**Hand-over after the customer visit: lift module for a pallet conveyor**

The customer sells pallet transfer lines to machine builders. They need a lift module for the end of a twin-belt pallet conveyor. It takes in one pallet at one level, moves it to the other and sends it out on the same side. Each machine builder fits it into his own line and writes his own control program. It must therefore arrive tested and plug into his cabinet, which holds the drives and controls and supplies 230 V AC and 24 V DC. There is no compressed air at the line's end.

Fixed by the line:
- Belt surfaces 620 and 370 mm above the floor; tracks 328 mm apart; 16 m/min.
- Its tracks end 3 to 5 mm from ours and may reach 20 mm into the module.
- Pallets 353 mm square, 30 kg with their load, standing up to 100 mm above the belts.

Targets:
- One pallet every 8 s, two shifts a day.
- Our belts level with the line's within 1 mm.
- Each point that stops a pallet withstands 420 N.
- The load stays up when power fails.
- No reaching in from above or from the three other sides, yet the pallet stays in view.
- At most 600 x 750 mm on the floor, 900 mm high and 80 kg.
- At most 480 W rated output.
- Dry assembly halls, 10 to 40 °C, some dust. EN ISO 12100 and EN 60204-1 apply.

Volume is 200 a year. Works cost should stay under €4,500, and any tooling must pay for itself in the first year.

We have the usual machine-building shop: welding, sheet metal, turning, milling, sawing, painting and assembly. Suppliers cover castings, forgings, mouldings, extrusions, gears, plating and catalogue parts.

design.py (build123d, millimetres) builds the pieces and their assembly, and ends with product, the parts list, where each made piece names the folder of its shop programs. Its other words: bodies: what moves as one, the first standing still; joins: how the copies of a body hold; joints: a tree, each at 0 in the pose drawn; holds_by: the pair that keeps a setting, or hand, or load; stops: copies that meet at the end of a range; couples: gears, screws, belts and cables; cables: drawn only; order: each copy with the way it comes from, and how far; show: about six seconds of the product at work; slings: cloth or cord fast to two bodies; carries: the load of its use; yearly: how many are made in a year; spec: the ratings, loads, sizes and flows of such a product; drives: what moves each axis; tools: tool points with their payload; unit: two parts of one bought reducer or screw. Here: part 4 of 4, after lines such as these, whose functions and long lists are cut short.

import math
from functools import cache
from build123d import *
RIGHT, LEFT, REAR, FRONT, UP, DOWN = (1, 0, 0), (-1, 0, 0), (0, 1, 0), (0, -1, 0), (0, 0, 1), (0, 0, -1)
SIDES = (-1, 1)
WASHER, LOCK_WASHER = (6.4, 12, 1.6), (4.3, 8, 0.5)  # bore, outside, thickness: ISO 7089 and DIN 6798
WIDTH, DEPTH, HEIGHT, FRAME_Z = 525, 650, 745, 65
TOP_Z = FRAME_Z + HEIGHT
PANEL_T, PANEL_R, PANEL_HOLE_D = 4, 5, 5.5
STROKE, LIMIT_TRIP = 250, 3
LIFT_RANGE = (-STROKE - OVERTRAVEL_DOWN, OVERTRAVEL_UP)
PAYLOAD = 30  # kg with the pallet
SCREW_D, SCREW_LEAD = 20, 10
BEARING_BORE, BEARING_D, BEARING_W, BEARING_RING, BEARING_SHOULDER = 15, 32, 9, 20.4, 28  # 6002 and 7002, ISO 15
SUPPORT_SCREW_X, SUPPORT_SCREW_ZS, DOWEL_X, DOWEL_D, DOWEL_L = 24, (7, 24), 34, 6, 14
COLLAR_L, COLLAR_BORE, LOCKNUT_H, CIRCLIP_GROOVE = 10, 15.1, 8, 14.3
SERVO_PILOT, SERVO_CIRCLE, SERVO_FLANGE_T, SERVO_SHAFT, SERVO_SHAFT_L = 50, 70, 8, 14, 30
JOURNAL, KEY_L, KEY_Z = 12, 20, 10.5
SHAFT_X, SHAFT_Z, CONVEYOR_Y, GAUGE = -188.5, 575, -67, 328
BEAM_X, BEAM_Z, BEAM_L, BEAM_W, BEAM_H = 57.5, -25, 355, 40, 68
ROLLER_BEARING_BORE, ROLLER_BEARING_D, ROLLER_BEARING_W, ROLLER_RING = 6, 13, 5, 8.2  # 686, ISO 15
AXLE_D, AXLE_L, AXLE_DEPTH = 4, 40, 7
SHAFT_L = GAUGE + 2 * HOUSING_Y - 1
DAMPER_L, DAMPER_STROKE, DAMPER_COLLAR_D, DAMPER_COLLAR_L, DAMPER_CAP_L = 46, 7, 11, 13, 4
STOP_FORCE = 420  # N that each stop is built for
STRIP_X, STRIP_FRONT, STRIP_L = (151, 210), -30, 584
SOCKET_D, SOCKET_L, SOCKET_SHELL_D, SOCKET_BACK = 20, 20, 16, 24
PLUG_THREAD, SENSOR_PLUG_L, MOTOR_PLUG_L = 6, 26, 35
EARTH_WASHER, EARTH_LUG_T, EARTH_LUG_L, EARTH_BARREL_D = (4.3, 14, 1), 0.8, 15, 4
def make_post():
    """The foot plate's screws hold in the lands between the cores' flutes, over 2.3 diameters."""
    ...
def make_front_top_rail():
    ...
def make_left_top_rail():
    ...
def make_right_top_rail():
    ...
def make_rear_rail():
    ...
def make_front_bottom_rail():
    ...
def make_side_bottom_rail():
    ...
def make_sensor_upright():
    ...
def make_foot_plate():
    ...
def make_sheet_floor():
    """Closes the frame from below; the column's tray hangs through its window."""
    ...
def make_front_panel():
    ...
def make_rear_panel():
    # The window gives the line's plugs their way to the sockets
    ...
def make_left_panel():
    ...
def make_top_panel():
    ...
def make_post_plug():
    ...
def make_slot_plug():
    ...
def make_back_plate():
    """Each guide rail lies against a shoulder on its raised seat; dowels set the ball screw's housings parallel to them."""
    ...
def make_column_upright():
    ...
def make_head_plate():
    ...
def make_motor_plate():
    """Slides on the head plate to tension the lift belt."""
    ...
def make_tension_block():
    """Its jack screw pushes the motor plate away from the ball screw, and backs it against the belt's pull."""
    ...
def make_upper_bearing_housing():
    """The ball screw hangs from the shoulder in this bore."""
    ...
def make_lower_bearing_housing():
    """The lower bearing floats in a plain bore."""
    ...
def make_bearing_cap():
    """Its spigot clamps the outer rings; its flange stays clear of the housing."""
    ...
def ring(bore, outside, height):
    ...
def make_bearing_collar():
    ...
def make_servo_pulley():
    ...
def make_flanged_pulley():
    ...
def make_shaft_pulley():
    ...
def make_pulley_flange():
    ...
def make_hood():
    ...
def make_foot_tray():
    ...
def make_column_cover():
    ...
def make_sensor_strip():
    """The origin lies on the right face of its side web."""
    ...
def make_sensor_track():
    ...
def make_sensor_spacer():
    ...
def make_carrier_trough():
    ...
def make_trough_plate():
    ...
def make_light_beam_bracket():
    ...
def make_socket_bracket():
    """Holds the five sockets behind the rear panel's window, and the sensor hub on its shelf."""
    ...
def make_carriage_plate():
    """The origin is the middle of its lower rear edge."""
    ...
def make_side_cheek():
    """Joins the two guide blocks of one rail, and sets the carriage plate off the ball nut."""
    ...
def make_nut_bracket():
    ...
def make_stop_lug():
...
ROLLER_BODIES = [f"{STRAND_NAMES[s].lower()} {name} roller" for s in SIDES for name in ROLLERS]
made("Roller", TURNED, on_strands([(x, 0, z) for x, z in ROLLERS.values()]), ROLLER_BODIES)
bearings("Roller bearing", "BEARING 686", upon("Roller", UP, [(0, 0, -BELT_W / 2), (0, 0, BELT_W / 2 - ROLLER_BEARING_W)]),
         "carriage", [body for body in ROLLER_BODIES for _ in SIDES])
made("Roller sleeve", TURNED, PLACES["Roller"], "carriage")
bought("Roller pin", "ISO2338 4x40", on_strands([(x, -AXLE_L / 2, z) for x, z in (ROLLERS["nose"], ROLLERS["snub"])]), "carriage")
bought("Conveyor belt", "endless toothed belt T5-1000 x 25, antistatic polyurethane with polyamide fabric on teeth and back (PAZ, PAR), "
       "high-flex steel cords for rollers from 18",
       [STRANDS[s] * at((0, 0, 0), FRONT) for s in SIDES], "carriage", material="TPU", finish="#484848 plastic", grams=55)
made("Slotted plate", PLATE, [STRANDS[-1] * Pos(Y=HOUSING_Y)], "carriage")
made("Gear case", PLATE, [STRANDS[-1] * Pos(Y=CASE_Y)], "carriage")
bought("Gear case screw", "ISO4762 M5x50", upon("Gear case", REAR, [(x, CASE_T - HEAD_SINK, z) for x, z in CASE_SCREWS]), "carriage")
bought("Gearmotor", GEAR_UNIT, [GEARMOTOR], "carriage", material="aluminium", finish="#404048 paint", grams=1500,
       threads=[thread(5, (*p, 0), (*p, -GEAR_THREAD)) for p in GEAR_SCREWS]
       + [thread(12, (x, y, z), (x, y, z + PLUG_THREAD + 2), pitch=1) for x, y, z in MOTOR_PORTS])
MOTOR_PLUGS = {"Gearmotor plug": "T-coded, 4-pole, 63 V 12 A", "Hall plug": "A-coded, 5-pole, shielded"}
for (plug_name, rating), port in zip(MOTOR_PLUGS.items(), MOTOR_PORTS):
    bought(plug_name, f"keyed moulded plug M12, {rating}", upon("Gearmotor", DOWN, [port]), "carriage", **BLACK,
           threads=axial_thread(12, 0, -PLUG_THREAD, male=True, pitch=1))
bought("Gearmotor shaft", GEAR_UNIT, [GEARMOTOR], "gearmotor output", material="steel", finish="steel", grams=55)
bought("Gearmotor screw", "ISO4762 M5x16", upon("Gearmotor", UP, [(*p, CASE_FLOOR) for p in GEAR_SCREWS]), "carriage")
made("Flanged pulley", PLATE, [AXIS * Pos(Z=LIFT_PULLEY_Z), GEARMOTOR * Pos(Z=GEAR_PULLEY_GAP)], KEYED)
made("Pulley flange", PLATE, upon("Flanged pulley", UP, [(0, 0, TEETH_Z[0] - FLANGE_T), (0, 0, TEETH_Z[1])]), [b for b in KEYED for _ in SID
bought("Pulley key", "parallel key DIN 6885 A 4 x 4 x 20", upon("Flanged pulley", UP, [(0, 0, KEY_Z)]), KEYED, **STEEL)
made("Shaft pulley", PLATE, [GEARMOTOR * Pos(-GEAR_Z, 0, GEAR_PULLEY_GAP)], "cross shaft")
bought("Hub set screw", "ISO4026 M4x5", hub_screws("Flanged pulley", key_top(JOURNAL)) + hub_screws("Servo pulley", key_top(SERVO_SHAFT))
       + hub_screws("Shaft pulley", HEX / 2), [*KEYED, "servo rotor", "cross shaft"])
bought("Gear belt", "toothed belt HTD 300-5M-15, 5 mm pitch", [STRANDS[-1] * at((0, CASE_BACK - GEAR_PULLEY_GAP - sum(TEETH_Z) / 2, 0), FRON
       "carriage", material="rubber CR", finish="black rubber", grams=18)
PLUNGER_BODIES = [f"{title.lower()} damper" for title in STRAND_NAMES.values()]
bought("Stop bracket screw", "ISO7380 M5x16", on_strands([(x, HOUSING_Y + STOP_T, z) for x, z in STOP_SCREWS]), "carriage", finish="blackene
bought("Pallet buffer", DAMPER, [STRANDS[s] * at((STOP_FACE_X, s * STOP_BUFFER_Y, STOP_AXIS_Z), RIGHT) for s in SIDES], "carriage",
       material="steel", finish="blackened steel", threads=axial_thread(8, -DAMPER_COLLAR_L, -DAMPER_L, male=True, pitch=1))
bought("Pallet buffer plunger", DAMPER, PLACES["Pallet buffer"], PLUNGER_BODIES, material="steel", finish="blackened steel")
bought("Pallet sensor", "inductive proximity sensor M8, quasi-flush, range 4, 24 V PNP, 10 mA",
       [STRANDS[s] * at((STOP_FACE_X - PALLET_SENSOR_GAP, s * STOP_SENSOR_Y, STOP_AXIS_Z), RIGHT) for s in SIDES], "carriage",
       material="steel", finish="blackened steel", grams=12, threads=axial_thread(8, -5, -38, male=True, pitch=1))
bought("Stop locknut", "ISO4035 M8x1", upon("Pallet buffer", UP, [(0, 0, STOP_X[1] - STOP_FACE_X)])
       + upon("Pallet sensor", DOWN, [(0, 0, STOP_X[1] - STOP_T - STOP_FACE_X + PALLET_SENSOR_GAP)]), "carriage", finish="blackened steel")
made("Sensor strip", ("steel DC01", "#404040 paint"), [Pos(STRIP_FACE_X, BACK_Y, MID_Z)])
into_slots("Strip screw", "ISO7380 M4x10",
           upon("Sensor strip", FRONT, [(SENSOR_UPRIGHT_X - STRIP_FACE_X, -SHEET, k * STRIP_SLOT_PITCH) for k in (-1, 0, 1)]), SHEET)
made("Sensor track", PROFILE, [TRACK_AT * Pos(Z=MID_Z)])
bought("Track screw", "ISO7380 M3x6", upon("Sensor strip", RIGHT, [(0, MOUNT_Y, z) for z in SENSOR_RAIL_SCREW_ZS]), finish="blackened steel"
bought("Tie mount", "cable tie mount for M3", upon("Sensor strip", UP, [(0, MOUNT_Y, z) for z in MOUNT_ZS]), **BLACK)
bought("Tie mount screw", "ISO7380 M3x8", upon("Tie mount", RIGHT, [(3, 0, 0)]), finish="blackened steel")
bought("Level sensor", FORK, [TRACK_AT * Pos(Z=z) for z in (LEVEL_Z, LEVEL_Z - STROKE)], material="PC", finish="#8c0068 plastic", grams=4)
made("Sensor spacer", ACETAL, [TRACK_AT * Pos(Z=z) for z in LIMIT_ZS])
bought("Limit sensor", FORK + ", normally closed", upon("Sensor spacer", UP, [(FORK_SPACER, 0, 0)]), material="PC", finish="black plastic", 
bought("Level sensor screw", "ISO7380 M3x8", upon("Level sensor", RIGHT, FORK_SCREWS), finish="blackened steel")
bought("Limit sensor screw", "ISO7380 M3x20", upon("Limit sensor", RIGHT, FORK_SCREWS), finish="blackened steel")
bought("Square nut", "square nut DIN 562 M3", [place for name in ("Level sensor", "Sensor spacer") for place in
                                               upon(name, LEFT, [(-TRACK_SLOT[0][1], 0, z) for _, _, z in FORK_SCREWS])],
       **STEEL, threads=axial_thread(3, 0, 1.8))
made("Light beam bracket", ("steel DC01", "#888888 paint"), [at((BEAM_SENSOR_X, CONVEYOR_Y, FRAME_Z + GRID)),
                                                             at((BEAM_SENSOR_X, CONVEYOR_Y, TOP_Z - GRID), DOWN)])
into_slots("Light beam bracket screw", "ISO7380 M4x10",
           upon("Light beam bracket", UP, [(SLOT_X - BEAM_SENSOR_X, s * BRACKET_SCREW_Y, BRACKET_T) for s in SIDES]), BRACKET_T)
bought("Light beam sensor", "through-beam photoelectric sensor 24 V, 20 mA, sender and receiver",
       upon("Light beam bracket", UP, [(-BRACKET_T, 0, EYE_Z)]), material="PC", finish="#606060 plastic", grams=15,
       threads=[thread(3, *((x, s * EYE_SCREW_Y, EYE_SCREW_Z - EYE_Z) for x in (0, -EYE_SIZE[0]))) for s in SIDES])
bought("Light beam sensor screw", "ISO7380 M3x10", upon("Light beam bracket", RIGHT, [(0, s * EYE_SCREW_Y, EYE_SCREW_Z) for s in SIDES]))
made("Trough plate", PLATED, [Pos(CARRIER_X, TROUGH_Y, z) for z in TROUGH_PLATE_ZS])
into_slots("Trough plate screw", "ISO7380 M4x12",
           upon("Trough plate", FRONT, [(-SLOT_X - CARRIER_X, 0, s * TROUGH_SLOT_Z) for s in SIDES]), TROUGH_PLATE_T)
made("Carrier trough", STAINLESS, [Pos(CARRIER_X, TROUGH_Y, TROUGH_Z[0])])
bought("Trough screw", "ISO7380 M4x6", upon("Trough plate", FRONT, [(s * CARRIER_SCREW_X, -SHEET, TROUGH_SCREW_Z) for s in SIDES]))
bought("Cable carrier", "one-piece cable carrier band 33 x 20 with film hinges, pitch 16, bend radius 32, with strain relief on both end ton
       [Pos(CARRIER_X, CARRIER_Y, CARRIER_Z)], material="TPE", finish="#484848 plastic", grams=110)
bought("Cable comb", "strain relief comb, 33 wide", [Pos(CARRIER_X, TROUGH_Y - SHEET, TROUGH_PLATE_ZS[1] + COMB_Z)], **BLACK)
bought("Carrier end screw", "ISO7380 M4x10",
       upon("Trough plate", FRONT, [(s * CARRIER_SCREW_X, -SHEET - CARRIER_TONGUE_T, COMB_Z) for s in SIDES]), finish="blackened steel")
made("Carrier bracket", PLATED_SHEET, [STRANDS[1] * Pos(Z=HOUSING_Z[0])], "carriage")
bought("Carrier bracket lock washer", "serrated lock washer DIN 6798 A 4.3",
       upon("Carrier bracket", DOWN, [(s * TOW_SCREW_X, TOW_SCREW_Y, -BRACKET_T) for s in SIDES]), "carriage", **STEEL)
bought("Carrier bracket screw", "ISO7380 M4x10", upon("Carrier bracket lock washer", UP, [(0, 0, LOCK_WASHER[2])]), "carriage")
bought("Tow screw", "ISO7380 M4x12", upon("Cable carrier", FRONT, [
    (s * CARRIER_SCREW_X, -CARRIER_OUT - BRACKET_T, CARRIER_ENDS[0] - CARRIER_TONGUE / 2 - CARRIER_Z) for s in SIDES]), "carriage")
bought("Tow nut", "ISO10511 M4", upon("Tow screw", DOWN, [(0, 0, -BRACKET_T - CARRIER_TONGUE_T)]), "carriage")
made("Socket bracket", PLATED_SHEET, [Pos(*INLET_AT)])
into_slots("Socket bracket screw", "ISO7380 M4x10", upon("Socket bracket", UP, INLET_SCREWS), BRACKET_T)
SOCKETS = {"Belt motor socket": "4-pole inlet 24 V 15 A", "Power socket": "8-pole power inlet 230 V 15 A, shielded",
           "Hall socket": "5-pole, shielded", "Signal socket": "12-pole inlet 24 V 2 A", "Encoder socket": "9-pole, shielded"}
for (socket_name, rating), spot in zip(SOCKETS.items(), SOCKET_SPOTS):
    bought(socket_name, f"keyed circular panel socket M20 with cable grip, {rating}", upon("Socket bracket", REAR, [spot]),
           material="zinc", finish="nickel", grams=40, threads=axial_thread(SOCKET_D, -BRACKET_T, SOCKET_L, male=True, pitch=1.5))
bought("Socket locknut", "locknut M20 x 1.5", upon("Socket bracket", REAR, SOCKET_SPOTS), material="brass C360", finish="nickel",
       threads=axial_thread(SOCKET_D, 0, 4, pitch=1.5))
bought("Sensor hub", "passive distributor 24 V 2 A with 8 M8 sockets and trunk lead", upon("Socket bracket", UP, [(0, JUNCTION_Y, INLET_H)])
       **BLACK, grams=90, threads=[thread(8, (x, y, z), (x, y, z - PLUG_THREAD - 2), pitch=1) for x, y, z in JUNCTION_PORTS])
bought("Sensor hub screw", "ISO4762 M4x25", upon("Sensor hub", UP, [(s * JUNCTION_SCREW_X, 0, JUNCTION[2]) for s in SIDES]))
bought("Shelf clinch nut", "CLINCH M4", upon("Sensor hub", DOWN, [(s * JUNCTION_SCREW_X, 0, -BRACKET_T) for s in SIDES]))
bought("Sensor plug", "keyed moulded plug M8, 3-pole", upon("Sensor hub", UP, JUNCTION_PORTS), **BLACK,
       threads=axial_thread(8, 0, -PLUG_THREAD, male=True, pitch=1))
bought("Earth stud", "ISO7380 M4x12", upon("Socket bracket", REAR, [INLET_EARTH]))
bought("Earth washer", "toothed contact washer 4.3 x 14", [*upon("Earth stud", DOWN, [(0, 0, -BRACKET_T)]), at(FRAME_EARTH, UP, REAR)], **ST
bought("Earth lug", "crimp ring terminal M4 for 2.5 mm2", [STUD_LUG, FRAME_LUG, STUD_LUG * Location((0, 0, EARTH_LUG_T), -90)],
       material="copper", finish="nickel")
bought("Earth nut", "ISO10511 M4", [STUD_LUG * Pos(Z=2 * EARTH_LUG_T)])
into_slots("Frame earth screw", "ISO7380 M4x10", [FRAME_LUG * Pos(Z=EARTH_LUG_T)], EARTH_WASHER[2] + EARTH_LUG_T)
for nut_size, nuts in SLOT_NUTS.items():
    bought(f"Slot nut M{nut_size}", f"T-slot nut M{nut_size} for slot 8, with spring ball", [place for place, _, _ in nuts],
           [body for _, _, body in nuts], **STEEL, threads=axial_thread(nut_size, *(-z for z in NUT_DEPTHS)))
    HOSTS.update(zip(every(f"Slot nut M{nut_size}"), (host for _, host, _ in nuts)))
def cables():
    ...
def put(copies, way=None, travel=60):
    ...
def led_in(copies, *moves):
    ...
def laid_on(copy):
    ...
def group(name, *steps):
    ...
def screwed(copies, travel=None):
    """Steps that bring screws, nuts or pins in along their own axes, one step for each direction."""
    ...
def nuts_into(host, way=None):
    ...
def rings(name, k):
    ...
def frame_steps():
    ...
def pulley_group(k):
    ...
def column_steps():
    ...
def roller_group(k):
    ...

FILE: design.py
def strand_steps(s):
    """The endless belt drops into the open beam with the wear strip and the idler roller in its loop; the idler's axle goes in last."""
    n, title, out, inner = (s + 3) // 2, STRAND_NAMES[s], (0, s, 0), (0, -s, 0)
    idler, nose, snub = range(3 * n - 2, 3 * n + 1)

    def own(*names):
        return every(*names, where=lambda point: s * (point.Y - CONVEYOR_Y) > 0)

    return [
        *(roller_group(k) for k in (idler, nose, snub)),
        group(f"belt {n}", put(f"Conveyor belt-{n}"), put(f"Wear strip-{n}", inner), put(f"@roller {idler}", inner)),
        group(f"drive pulley {n}", put(f"Drive pulley-{n}"), put(rings("Pulley bearing", 2 * n - 1), inner, 20),
              put(rings("Pulley bearing", 2 * n), out, 20)),
        group(f"damper {n}", put(own("Pallet buffer", "Pallet buffer plunger")), put(f"Stop locknut-{n}", LEFT)),
        # The sensor goes through its nut and the bracket face first, with its lead and plug behind it
        group(f"pallet sensor {n}", put(f"Pallet sensor-{n}"), put(f"Stop locknut-{n + 2}", RIGHT)),
        group(f"strand {n}", put(f"Belt beam-{n}"), *nuts_into(f"Belt beam-{n}", RIGHT),
              *(put(own(name), RIGHT, BEAM_L + 20) for name in ("T-bolt", "Side guide")),
              put(f"Thrust plate-{n}", RIGHT), put(own("Guide pin"), RIGHT), put(f"{title} idler housing-1", RIGHT),
              put(f"@belt {n}", UP, 100), put(f"{title} drive housing-1", inner), led_in(own("Housing screw"), (-20.2, 0, 0), (0, s * 60, 0)),
              put(own("Roller pin"), out), put(f"@roller {nose}", out), put(f"@roller {snub}", out), put(f"@drive pulley {n}", out),
              put(f"{title} housing cover-1", out), *screwed(every(f"{title} cover screw")),
              *screwed(own("Idler axle screw")), *screwed(own("Idler jack screw", "Idler lock screw")),
              put(f"{title} stop bracket-1", out), *screwed(own("Stop bracket screw")),
              put(f"@pallet sensor {n}", LEFT), put(f"@damper {n}", RIGHT)),
    ]

def conveyor_steps():
    return [
        *strand_steps(-1), *strand_steps(1), pulley_group(2),
        group("cross shaft", put("Cross shaft-1"), put("Shaft pulley-1", FRONT, 120), put("Hub set screw-4", UP, 20)),
        group("gear unit", put("Gear case-1"), put(["Gearmotor-1", "Gearmotor shaft-1"], REAR), *screwed(every("Gearmotor screw"), 60),
              led_in("Pulley key-2", (0, 0, 8), (0, -50, 0)), put("@flanged pulley 2", FRONT),
              led_in("Hub set screw-2", (0, 0, 22), (0, -50, 0)), put("@cross shaft", FRONT, SHAFT_L),
              laid_on("Gear belt-1")),
        group("conveyor", put("@strand 1"), put("Slotted plate-1", REAR), put("@gear unit", REAR, 100), *screwed(every("Gear case screw")),
              put("Guard tube-1", REAR, 300), put("Tube flange-1", REAR, 80), put(every("Cross member"), REAR), put("@strand 2", REAR, 80),
              *(led_in(every("Flange nut", where=lambda p: s * (p.Y - CONVEYOR_Y) > 0), (0, -s * 12, 0), (0, 0, 60)) for s in SIDES)),
        led_in("@conveyor", (0, 0, 117), (WIDTH + 20, 0, 0)), *screwed(every("Beam screw")),
    ]


def fitting_steps():
    return [
        group("sensor strip", put("Sensor strip-1"), put("Sensor track-1", LEFT), *screwed(every("Track screw")),
              put(every("Square nut"), UP, STRIP_L), put(every("Tie mount", "Level sensor", "Sensor spacer"), RIGHT),
              put(every("Limit sensor"), RIGHT), *screwed(every("Tie mount screw", "Level sensor screw", "Limit sensor screw"))),
        led_in("@sensor strip", (0, -10, 0), (150, 0, 0)), *screwed(every("Strip screw")),
        led_in("Level flag-1", (0, -12, 0), (150, 0, 0)), led_in("Limit flag-1", (0, 0, -5), (150, 0, 0)), *screwed(every("Flag screw")),
        put(every("Light beam bracket"), RIGHT), *screwed(every("Light beam bracket screw")),
        led_in(every("Light beam sensor"), (0, 50, 0), (30, 0, 0)), *screwed(every("Light beam sensor screw")),
        put(every("Trough plate"), LEFT, 80), *screwed(every("Trough plate screw")),
        led_in("Carrier trough-1", (0, -10, 0), (-80, 0, 0)), *screwed(every("Trough screw")),
        put("Carrier bracket-1", LEFT, 120), *screwed(every("Carrier bracket lock washer"), 15), *screwed(every("Carrier bracket screw")),
        led_in("Cable carrier-1", (0, 0, 35), (0, -15, 0), (-80, 0, 0)), led_in("Cable comb-1", (0, -20, 0), (-80, 0, 0)),
        *screwed(every("Carrier end screw", "Tow screw")), *screwed(every("Tow nut"), 15),
        *(led_in(copy, (0, 0, 20), (0, 100, 0)) for copy in ("Earth washer-2", "Earth lug-2", "Frame earth screw-1")),
        group("sockets", put("Socket bracket-1"), put(every("Shelf clinch nut"), DOWN, 20), *screwed(every("Earth stud")),
              *(put(copy, FRONT) for copy in ("Earth washer-1", "Earth lug-1", "Earth lug-3", "Earth nut-1")),
              put("Sensor hub-1", UP), *screwed(every("Sensor hub screw")),
              *(step for k, copy in enumerate(every(*SOCKETS), 1) for step in (put(copy, FRONT), put(f"Socket locknut-{k}", REAR, 30)))),
        put("@sockets", REAR, 100), *screwed(every("Socket bracket screw")),
        *screwed(every("Sensor plug", *MOTOR_PLUGS), 20),
        put("Sheet floor-1", DOWN), *screwed(every("Sheet floor screw")),
        put("Front panel-1", FRONT), put("Rear panel-1", REAR), put("Left panel-1", LEFT), *screwed(every("Panel screw")),
        put(every("Post plug", "Slot plug"), UP, 30), put("Top panel-1", UP), *screwed(every("Top panel screw", "Plug screw"), 25),
    ]


def joins():
    """Bonds and press fits; threads, and what they clamp, need no entry."""
    bonded = [(f"Post plug-{k}", f"Post-{k}") for k in range(1, 5)] + [(f"Slot plug-{k}", f"Post-{k + 2}") for k in (1, 2)]
    pressed = list(zip(every("Clinch nut"), ["Foot tray-1"] * 2 + ["Hood-1"] * 2))
    # The ball screw's journals are ground to k5 and drawn at their nominal size
    pressed += [(ring_copy, "Ball screw-1") for ring_copy in every("Thrust bearing inner ring", "Steady bearing inner ring")]
    pressed += [("Tube flange-1", "Rear drive housing-1")]
    for name, host in (("Pulley flange", "Flanged pulley"), ("Pulley bearing inner ring", "Drive pulley"), ("Roller bearing outer ring", "Roller")):
        pressed += [(copy, f"{host}-{k // 2 + 1}") for k, copy in enumerate(every(name))]
    for name, hosts in (("Roller pin", every("Front drive housing", "Rear drive housing")), ("Shelf clinch nut", every("Socket bracket")),
                        ("Bearing housing dowel", every("Upper bearing housing", "Lower bearing housing"))):
        pressed += [(copy, hosts[k // 2]) for k, copy in enumerate(every(name))]
    return [[a, b, "glue"] for a, b in bonded] + [[a, b, "press"] for a, b in pressed]


def hinge(name, on_body, moves, copy, axis):
    return {"name": name, "type": "hinge", "on": on_body, "moves": moves, "at": list(place_of(copy).position), "axis": list(axis)}


def placed(name, piece=None):
    """All copies of a piece; a standard screw is built from its designation."""
    if piece is None:
        what = PIECES[name]["bought"]
        makers = {"ISO4762": make_cap_screw, "ISO7380": make_button_screw, "ISO4026": make_set_screw, "ISO10642": make_countersunk_screw}
        piece = makers[what.split()[0]](*screw_size(what))
    return [place * piece for place in PLACES[name]]


if __name__ == "__main__":
    assembly = Compound(children=[
        *placed("Post", make_post()),  # Post
        *placed("Front top rail", make_front_top_rail()),  # Front top rail
        *placed("Left top rail", make_left_top_rail()),  # Left top rail
        *placed("Right top rail", make_right_top_rail()),  # Right top rail
        *placed("Rear rail", make_rear_rail()),  # Rear rail
        *placed("Front bottom rail", make_front_bottom_rail()),  # Front bottom rail
        *placed("Side bottom rail", make_side_bottom_rail()),  # Side bottom rail
        *placed("Sensor upright", make_sensor_upright()),  # Sensor upright
        *placed("Anchor pin", make_anchor_pin()),  # Anchor pin
        *placed("Anchor barrel", make_anchor_barrel()),  # Anchor barrel
        *placed("Anchor set screw", make_anchor_set_screw()),  # Anchor set screw
        *placed("Foot plate", make_foot_plate()),  # Foot plate
        *placed("Post screw"),  # Post screw
        *placed("Foot plate screw"),  # Foot plate screw
        *placed("Levelling foot", make_levelling_foot()),  # Levelling foot
        *placed("Foot sole", make_foot_sole()),  # Foot sole
        *placed("Foot locknut", make_nut(12, 18, 10.8)),  # Foot locknut
        *placed("Sheet floor", make_sheet_floor()),  # Sheet floor
        *placed("Sheet floor screw"),  # Sheet floor screw
        *placed("Front panel", make_front_panel()),  # Front panel
        *placed("Rear panel", make_rear_panel()),  # Rear panel
        *placed("Left panel", make_left_panel()),  # Left panel
        *placed("Top panel", make_top_panel()),  # Top panel
        *placed("Panel screw"),  # Panel screw
        *placed("Top panel screw", make_tapping_screw(9.5)),  # Top panel screw
        *placed("Plug screw", make_tapping_screw(16)),  # Plug screw
        *placed("Post plug", make_post_plug()),  # Post plug
        *placed("Slot plug", make_slot_plug()),  # Slot plug
        *placed("Back plate", make_back_plate()),  # Back plate
        *placed("Back plate screw"),  # Back plate screw
        *placed("Column upright", make_column_upright()),  # Column upright
        *placed("Upright screw"),  # Upright screw
        *placed("Guide rail", make_guide_rail()),  # Guide rail
        *placed("Rail screw"),  # Rail screw
        *placed("Head plate", make_head_plate()),  # Head plate
        *placed("Head plate screw"),  # Head plate screw
        *placed("Upper bearing housing", make_upper_bearing_housing()),  # Upper bearing housing
        *placed("Lower bearing housing", make_lower_bearing_housing()),  # Lower bearing housing
        *placed("Bearing housing screw"),  # Bearing housing screw
        *placed("Bearing housing dowel", make_dowel(DOWEL_D, DOWEL_L)),  # Bearing housing dowel
        *placed("Thrust bearing inner ring", ring(BEARING_BORE, BEARING_RING, BEARING_W)),  # Thrust bearing inner ring
        *placed("Thrust bearing outer ring", ring(BEARING_RING + 0.4, BEARING_D, BEARING_W)),  # Thrust bearing outer ring
        *placed("Steady bearing inner ring", ring(BEARING_BORE, BEARING_RING, BEARING_W)),  # Steady bearing inner ring
        *placed("Steady bearing outer ring", ring(BEARING_RING + 0.4, BEARING_D, BEARING_W)),  # Steady bearing outer ring
        *placed("Bearing cap", make_bearing_cap()),  # Bearing cap
        *placed("Bearing cap screw"),  # Bearing cap screw
        *placed("Bearing collar", make_bearing_collar()),  # Bearing collar
        *placed("Bearing locknut", make_nut(BEARING_BORE, 22, LOCKNUT_H)),  # Bearing locknut
        *placed("Circlip", make_circlip()),  # Circlip
        *placed("Ball screw", make_ball_screw()),  # Ball screw
        *placed("Ball nut", make_ball_nut()),  # Ball nut
        *placed("Grease pipe", make_grease_pipe()),  # Grease pipe
        *placed("Lift buffer", make_lift_buffer()),  # Lift buffer
        *placed("Motor plate", make_motor_plate()),  # Motor plate
        *placed("Motor plate washer", ring(*WASHER)),  # Motor plate washer
        *placed("Motor plate screw"),  # Motor plate screw
        *placed("Tension block", make_tension_block()),  # Tension block
        *placed("Tension block screw"),  # Tension block screw
        *placed("Tension screw"),  # Tension screw
        *placed("Servo motor", make_servo_motor()),  # Servo motor
        *placed("Servo shaft", make_servo_shaft()),  # Servo shaft
        *placed("Servo screw"),  # Servo screw
        *placed("Servo pulley", make_servo_pulley()),  # Servo pulley
        *placed("Servo key", make_key(SERVO_SHAFT)),  # Servo key
        *placed("Lift belt", make_lift_belt()),  # Lift belt
        *placed("Hood", make_hood()),  # Hood
        *placed("Foot tray", make_foot_tray()),  # Foot tray
        *placed("Ear screw"),  # Ear screw
        *placed("Column cover", make_column_cover()),  # Column cover
        *placed("Cover screw"),  # Cover screw
        *placed("Clinch nut", make_clinch_nut()),  # Clinch nut
        *placed("Guide block", make_guide_block()),  # Guide block
        *placed("Side cheek", make_side_cheek()),  # Side cheek
        *placed("Cheek screw"),  # Cheek screw
        *placed("Nut bracket", make_nut_bracket()),  # Nut bracket
        *placed("Nut flange screw"),  # Nut flange screw
        *placed("Carriage plate", make_carriage_plate()),  # Carriage plate
        *placed("Carriage screw"),  # Carriage screw
        *placed("Stop lug", make_stop_lug()),  # Stop lug
        *placed("Lug screw"),  # Lug screw
        *placed("Left arm", make_left_arm()),  # Left arm
        *placed("Right arm", make_right_arm()),  # Right arm
        *placed("Arm screw"),  # Arm screw
        *placed("Arm tie", make_arm_tie()),  # Arm tie
        *placed("Tie screw"),  # Tie screw
        *placed("Level flag", make_level_flag()),  # Level flag
        *placed("Limit flag", make_limit_flag()),  # Limit flag
        *placed("Flag screw"),  # Flag screw
        *placed("Belt beam", make_belt_beam()),  # Belt beam
        *placed("Wear strip", make_wear_strip()),  # Wear strip
        *placed("Side guide", make_side_guide()),  # Side guide
        *placed("Corner bracket", make_corner_bracket()),  # Corner bracket
        *placed("Corner bracket screw"),  # Corner bracket screw
        *placed("Beam screw"),  # Beam screw
        *placed("Cross member", make_cross_member()),  # Cross member
        *placed("T-bolt", make_t_bolt()),  # T-bolt
        *placed("Flange nut", make_nut(6, 10, 6, flange=14.2)),  # Flange nut
        *placed("Front drive housing", make_front_drive_housing()),  # Front drive housing
        *placed("Front housing cover", make_front_housing_cover()),  # Front housing cover
        *placed("Front idler housing", make_front_idler_housing()),  # Front idler housing
        *placed("Front stop bracket", make_front_stop_bracket()),  # Front stop bracket
        *placed("Rear drive housing", make_rear_drive_housing()),  # Rear drive housing
        *placed("Rear housing cover", make_rear_housing_cover()),  # Rear housing cover
        *placed("Rear idler housing", make_rear_idler_housing()),  # Rear idler housing
        *placed("Rear stop bracket", make_rear_stop_bracket()),  # Rear stop bracket
        *placed("Housing screw"),  # Housing screw
        *placed("Front cover screw"),  # Front cover screw
        *placed("Rear cover screw"),  # Rear cover screw
        *placed("Thrust plate", make_thrust_plate()),  # Thrust plate
        *placed("Guide pin", make_guide_pin()),  # Guide pin
        *placed("Idler jack screw"),  # Idler jack screw

        *placed("Idler lock screw"),  # Idler lock screw
        *placed("Idler axle screw"),  # Idler axle screw
        *placed("Drive pulley", make_drive_pulley()),  # Drive pulley
        *placed("Pulley bearing inner ring", ring(BEARING_BORE, BEARING_RING, BEARING_W)),  # Pulley bearing inner ring
        *placed("Pulley bearing outer ring", ring(BEARING_RING + 0.4, BEARING_D, BEARING_W)),  # Pulley bearing outer ring
        *placed("Cross shaft", make_cross_shaft()),  # Cross shaft
        *placed("Tube flange", make_tube_flange()),  # Tube flange
        *placed("Guard tube", make_guard_tube()),  # Guard tube
        *placed("Roller", make_roller()),  # Roller
        *placed("Roller bearing inner ring", ring(ROLLER_BEARING_BORE, ROLLER_RING, ROLLER_BEARING_W)),  # Roller bearing inner ring
        *placed("Roller bearing outer ring", ring(ROLLER_RING + 0.4, ROLLER_BEARING_D, ROLLER_BEARING_W)),  # Roller bearing outer ring
        *placed("Roller sleeve", make_roller_sleeve()),  # Roller sleeve
        *placed("Roller pin", make_dowel(AXLE_D, AXLE_L)),  # Roller pin
        *placed("Conveyor belt", make_conveyor_belt()),  # Conveyor belt
        *placed("Slotted plate", make_slotted_plate()),  # Slotted plate
        *placed("Gear case", make_gear_case()),  # Gear case
        *placed("Gear case screw"),  # Gear case screw
        *placed("Gearmotor", make_gearmotor()),  # Gearmotor
        *placed("Gearmotor plug", make_lead_plug(12, MOTOR_PLUG_L)),  # Gearmotor plug
        *placed("Hall plug", make_lead_plug(12, MOTOR_PLUG_L)),  # Hall plug
        *placed("Gearmotor shaft", make_gearmotor_shaft()),  # Gearmotor shaft
        *placed("Gearmotor screw"),  # Gearmotor screw
        *placed("Flanged pulley", make_flanged_pulley()),  # Flanged pulley
        *placed("Pulley flange", make_pulley_flange()),  # Pulley flange
        *placed("Pulley key", make_key(JOURNAL)),  # Pulley key
        *placed("Shaft pulley", make_shaft_pulley()),  # Shaft pulley
        *placed("Hub set screw"),  # Hub set screw
        *placed("Gear belt", make_gear_belt()),  # Gear belt
        *placed("Stop bracket screw"),  # Stop bracket screw
        *placed("Pallet buffer", make_pallet_buffer()),  # Pallet buffer
        *placed("Pallet buffer plunger", make_pallet_buffer_plunger()),  # Pallet buffer plunger
        *placed("Pallet sensor", make_pallet_sensor()),  # Pallet sensor
        *placed("Stop locknut", make_nut(8, 13, 4)),  # Stop locknut
        *placed("Sensor strip", make_sensor_strip()),  # Sensor strip
        *placed("Strip screw"),  # Strip screw
        *placed("Sensor track", make_sensor_track()),  # Sensor track
        *placed("Track screw"),  # Track screw
        *placed("Tie mount", make_tie_mount()),  # Tie mount
        *placed("Tie mount screw"),  # Tie mount screw
        *placed("Level sensor", make_fork_sensor()),  # Level sensor
        *placed("Sensor spacer", make_sensor_spacer()),  # Sensor spacer
        *placed("Limit sensor", make_fork_sensor()),  # Limit sensor
        *placed("Level sensor screw"),  # Level sensor screw
        *placed("Limit sensor screw"),  # Limit sensor screw
        *placed("Square nut", make_square_nut()),  # Square nut
        *placed("Light beam bracket", make_light_beam_bracket()),  # Light beam bracket
        *placed("Light beam bracket screw"),  # Light beam bracket screw
        *placed("Light beam sensor", make_light_beam_sensor()),  # Light beam sensor
        *placed("Light beam sensor screw"),  # Light beam sensor screw
        *placed("Trough plate", make_trough_plate()),  # Trough plate
        *placed("Trough plate screw"),  # Trough plate screw
        *placed("Carrier trough", make_carrier_trough()),  # Carrier trough
        *placed("Trough screw"),  # Trough screw
        *placed("Cable carrier", make_cable_carrier()),  # Cable carrier
        *placed("Cable comb", make_cable_comb()),  # Cable comb
        *placed("Carrier end screw"),  # Carrier end screw
        *placed("Carrier bracket", make_carrier_bracket()),  # Carrier bracket
        *placed("Carrier bracket lock washer", ring(*LOCK_WASHER)),  # Carrier bracket lock washer
        *placed("Carrier bracket screw"),  # Carrier bracket screw
        *placed("Tow screw"),  # Tow screw
        *placed("Tow nut", make_nut(4, 7, 5)),  # Tow nut
        *placed("Socket bracket", make_socket_bracket()),  # Socket bracket
        *placed("Socket bracket screw"),  # Socket bracket screw
        *placed("Belt motor socket", make_socket()),  # Belt motor socket
        *placed("Power socket", make_socket()),  # Power socket
        *placed("Hall socket", make_socket()),  # Hall socket
        *placed("Signal socket", make_socket()),  # Signal socket
        *placed("Encoder socket", make_socket()),  # Encoder socket
        *placed("Socket locknut", make_nut(SOCKET_D, 24, 4)),  # Socket locknut
        *placed("Sensor hub", make_sensor_hub()),  # Sensor hub
        *placed("Sensor hub screw"),  # Sensor hub screw
        *placed("Shelf clinch nut", make_clinch_nut()),  # Shelf clinch nut
        *placed("Sensor plug", make_lead_plug(8, SENSOR_PLUG_L)),  # Sensor plug
        *placed("Earth stud"),  # Earth stud
        *placed("Earth washer", ring(*EARTH_WASHER)),  # Earth washer
        *placed("Earth lug", make_earth_lug()),  # Earth lug
        *placed("Earth nut", make_nut(4, 7, 5)),  # Earth nut
        *placed("Frame earth screw"),  # Frame earth screw
        *placed("Slot nut M4", make_slot_nut(4)),  # Slot nut M4
        *placed("Slot nut M6", make_slot_nut(6)),  # Slot nut M6
    ])

product = {
    "name": "Pallet conveyor lift module",
    "yearly": 200,
    "pieces": PIECES,
    "bodies": BODIES,
    "joins": joins(),
    "joints": [
        {"name": "lift", "type": "slide", "on": "frame", "moves": "carriage", "at": list(place_of("Ball nut-1").position),
         "axis": list(UP), "range": list(LIFT_RANGE)},
        hinge("ball screw", "frame", "ball screw", "Thrust bearing inner ring-1", UP),
        hinge("servo rotor", "frame", "servo rotor", "Servo shaft-1", UP),
        hinge("belt drive", "carriage", "cross shaft", "Cross shaft-1", REAR),
        hinge("gearmotor output", "carriage", "gearmotor output", "Gearmotor shaft-1", REAR),
        *(hinge(body, "carriage", body, copy, REAR) for body, copy in zip(ROLLER_BODIES, every("Roller"))),
        *({"name": body, "type": "slide", "on": "carriage", "moves": body, "at": list(place.position), "axis": list(LEFT),
           "range": [0, DAMPER_STROKE], "holds_by": "load"} for body, place in zip(PLUNGER_BODIES, PLACES["Pallet buffer"])),
    ],
    "stops": [{"joint": "lift", "at": LIFT_RANGE[0], "between": ["Stop lug-1", "Lift buffer-1"]},
              {"joint": "lift", "at": LIFT_RANGE[1], "between": ["Stop lug-2", "Lift buffer-3"]},
              *({"joint": body, "at": end, "between": [f"Pallet buffer plunger-{k}", f"Pallet buffer-{k}"]}
                for k, body in enumerate(PLUNGER_BODIES, 1) for end in (0, DAMPER_STROKE))],
    "couples": [
        {"follows": "ball screw", "drive": "lift", "ratio": -360 / SCREW_LEAD, "between": ["Ball screw-1", "Ball nut-1"], "unit": True},
        {"follows": "servo rotor", "drive": "ball screw", "between": ["Servo pulley-1", "Flanged pulley-1"], "belt": "Lift belt-1"},
        {"follows": "gearmotor output", "drive": "belt drive", "between": ["Flanged pulley-2", "Shaft pulley-1"], "belt": "Gear belt-1"},
        # No belt is crossed: the snub rollers turn the other way because they run on the belts' backs
        *({"follows": body, "drive": "belt drive", "between": [f"Roller-{k + 1}", f"Drive pulley-{k // 3 + 1}"],
           "belt": f"Conveyor belt-{k // 3 + 1}", "crossed": "snub" in body} for k, body in enumerate(ROLLER_BODIES)),
    ],
    # Lift: 1.27 and 3.8 N m on a lead of 10 at 88%; the brake holds 1.3 N m against 0.76 from carriage and payload
    # Belts: 4.6 N m at 100 rpm through a 1:1 belt, 16 m/min. Their fabric slides with a friction of 0.25:
    # 1.9 N m carry a full pallet over the wear strips, and 3.75 N m keep them running under one that is stopped
    "drives": [{"joint": "lift", "by": ["Servo motor-1", "Servo shaft-1"], "rated": 700, "peak": 2100, "speed": 500, "brake": True},
               {"joint": "belt drive", "by": ["Gearmotor-1", "Gearmotor shaft-1"], "rated": 4, "peak": 6, "speed": 600, "brake": False}],
    # The pallet lies on both strands; all its weight is put on the outer one, the worse case
    "tools": [{"on": "Wear strip-1", "at": list((STRANDS[-1] * Pos(BEAM_X + BEAM_L / 2, 0, BEAM_Z + BEAM_H)).position), "payload_kg": PAYLOAD}],
    "carries": [{"on": every("Wear strip"), "newtons": 10 * PAYLOAD}],
    "slings": [["Cable carrier-1", "frame", "carriage"]],
    # The line's cabinet holds the drives, the PLC and the safety relay, whose stop button and guard switch have the drives
    # stop both motors, then drop the brake and take the torque off. Its cables plug into five sockets, each on one uncut lead.
    #   230 V servo drive with braking resistor, behind a 6 A breaker, 2.8 A (8.4 A peak), and its 24 V 0.3 A brake output:
    #   power socket, orange screened lead of 4 x 0.75 mm2 and two pairs (brake, thermal protector), servo
    #   earth: power socket, then the servo through its lead, the bracket's stud and the frame's screw
    #   5 V 0.2 A from the servo drive, and encoder data: encoder socket, green screened lead, encoder
    #   24 V belt controller, 8 A fuse, 3.5 A (7 A peak), and carriage earth: belt motor socket, 4 x 1 mm2 through the carrier, gearmotor
    #   5 V 20 mA from the belt controller, and Hall signals: Hall socket, 5 x 0.14 mm2 through the carrier, gearmotor
    #   24 V 0.2 A sensor supply, 1 A fuse: signal socket, sensor hub, then a plugged three-core lead to each of two pallet sensors
    #   (through the carrier), two level sensors and both ends of the light beam, which the PLC reads, and to two limit sensors,
    #   which go straight to the servo drive's overtravel inputs
    # The leads in the carrier are chain cable for a bend of five diameters.
    "cables": cables(),
    "order": [*frame_steps(), *column_steps(), *conveyor_steps(), *fitting_steps()],
    # A pallet is drawn in on the upper level, at 60 mm/s once its tail clears the light beam, lowered and sent out; the carriage returns empty
    "show": [{"move": {"belt drive": -750}, "seconds": 1.5}, {"move": {"belt drive": -810}, "seconds": 0.5},
             {"move": {"lift": -STROKE}, "seconds": 1.5},
             {"move": {"belt drive": 0}, "seconds": 1.6}, {"move": {"lift": 0}, "seconds": 1.3}],
    "spec": {"size": [WIDTH + PANEL_T, None, TOP_Z + PANEL_T], "grams": 72500, "volts": 230, "watts": 480,
             "loads": [{"on": copy, "newtons": STOP_FORCE, "way": list(LEFT)} for copy in every("Pallet buffer")]},
}
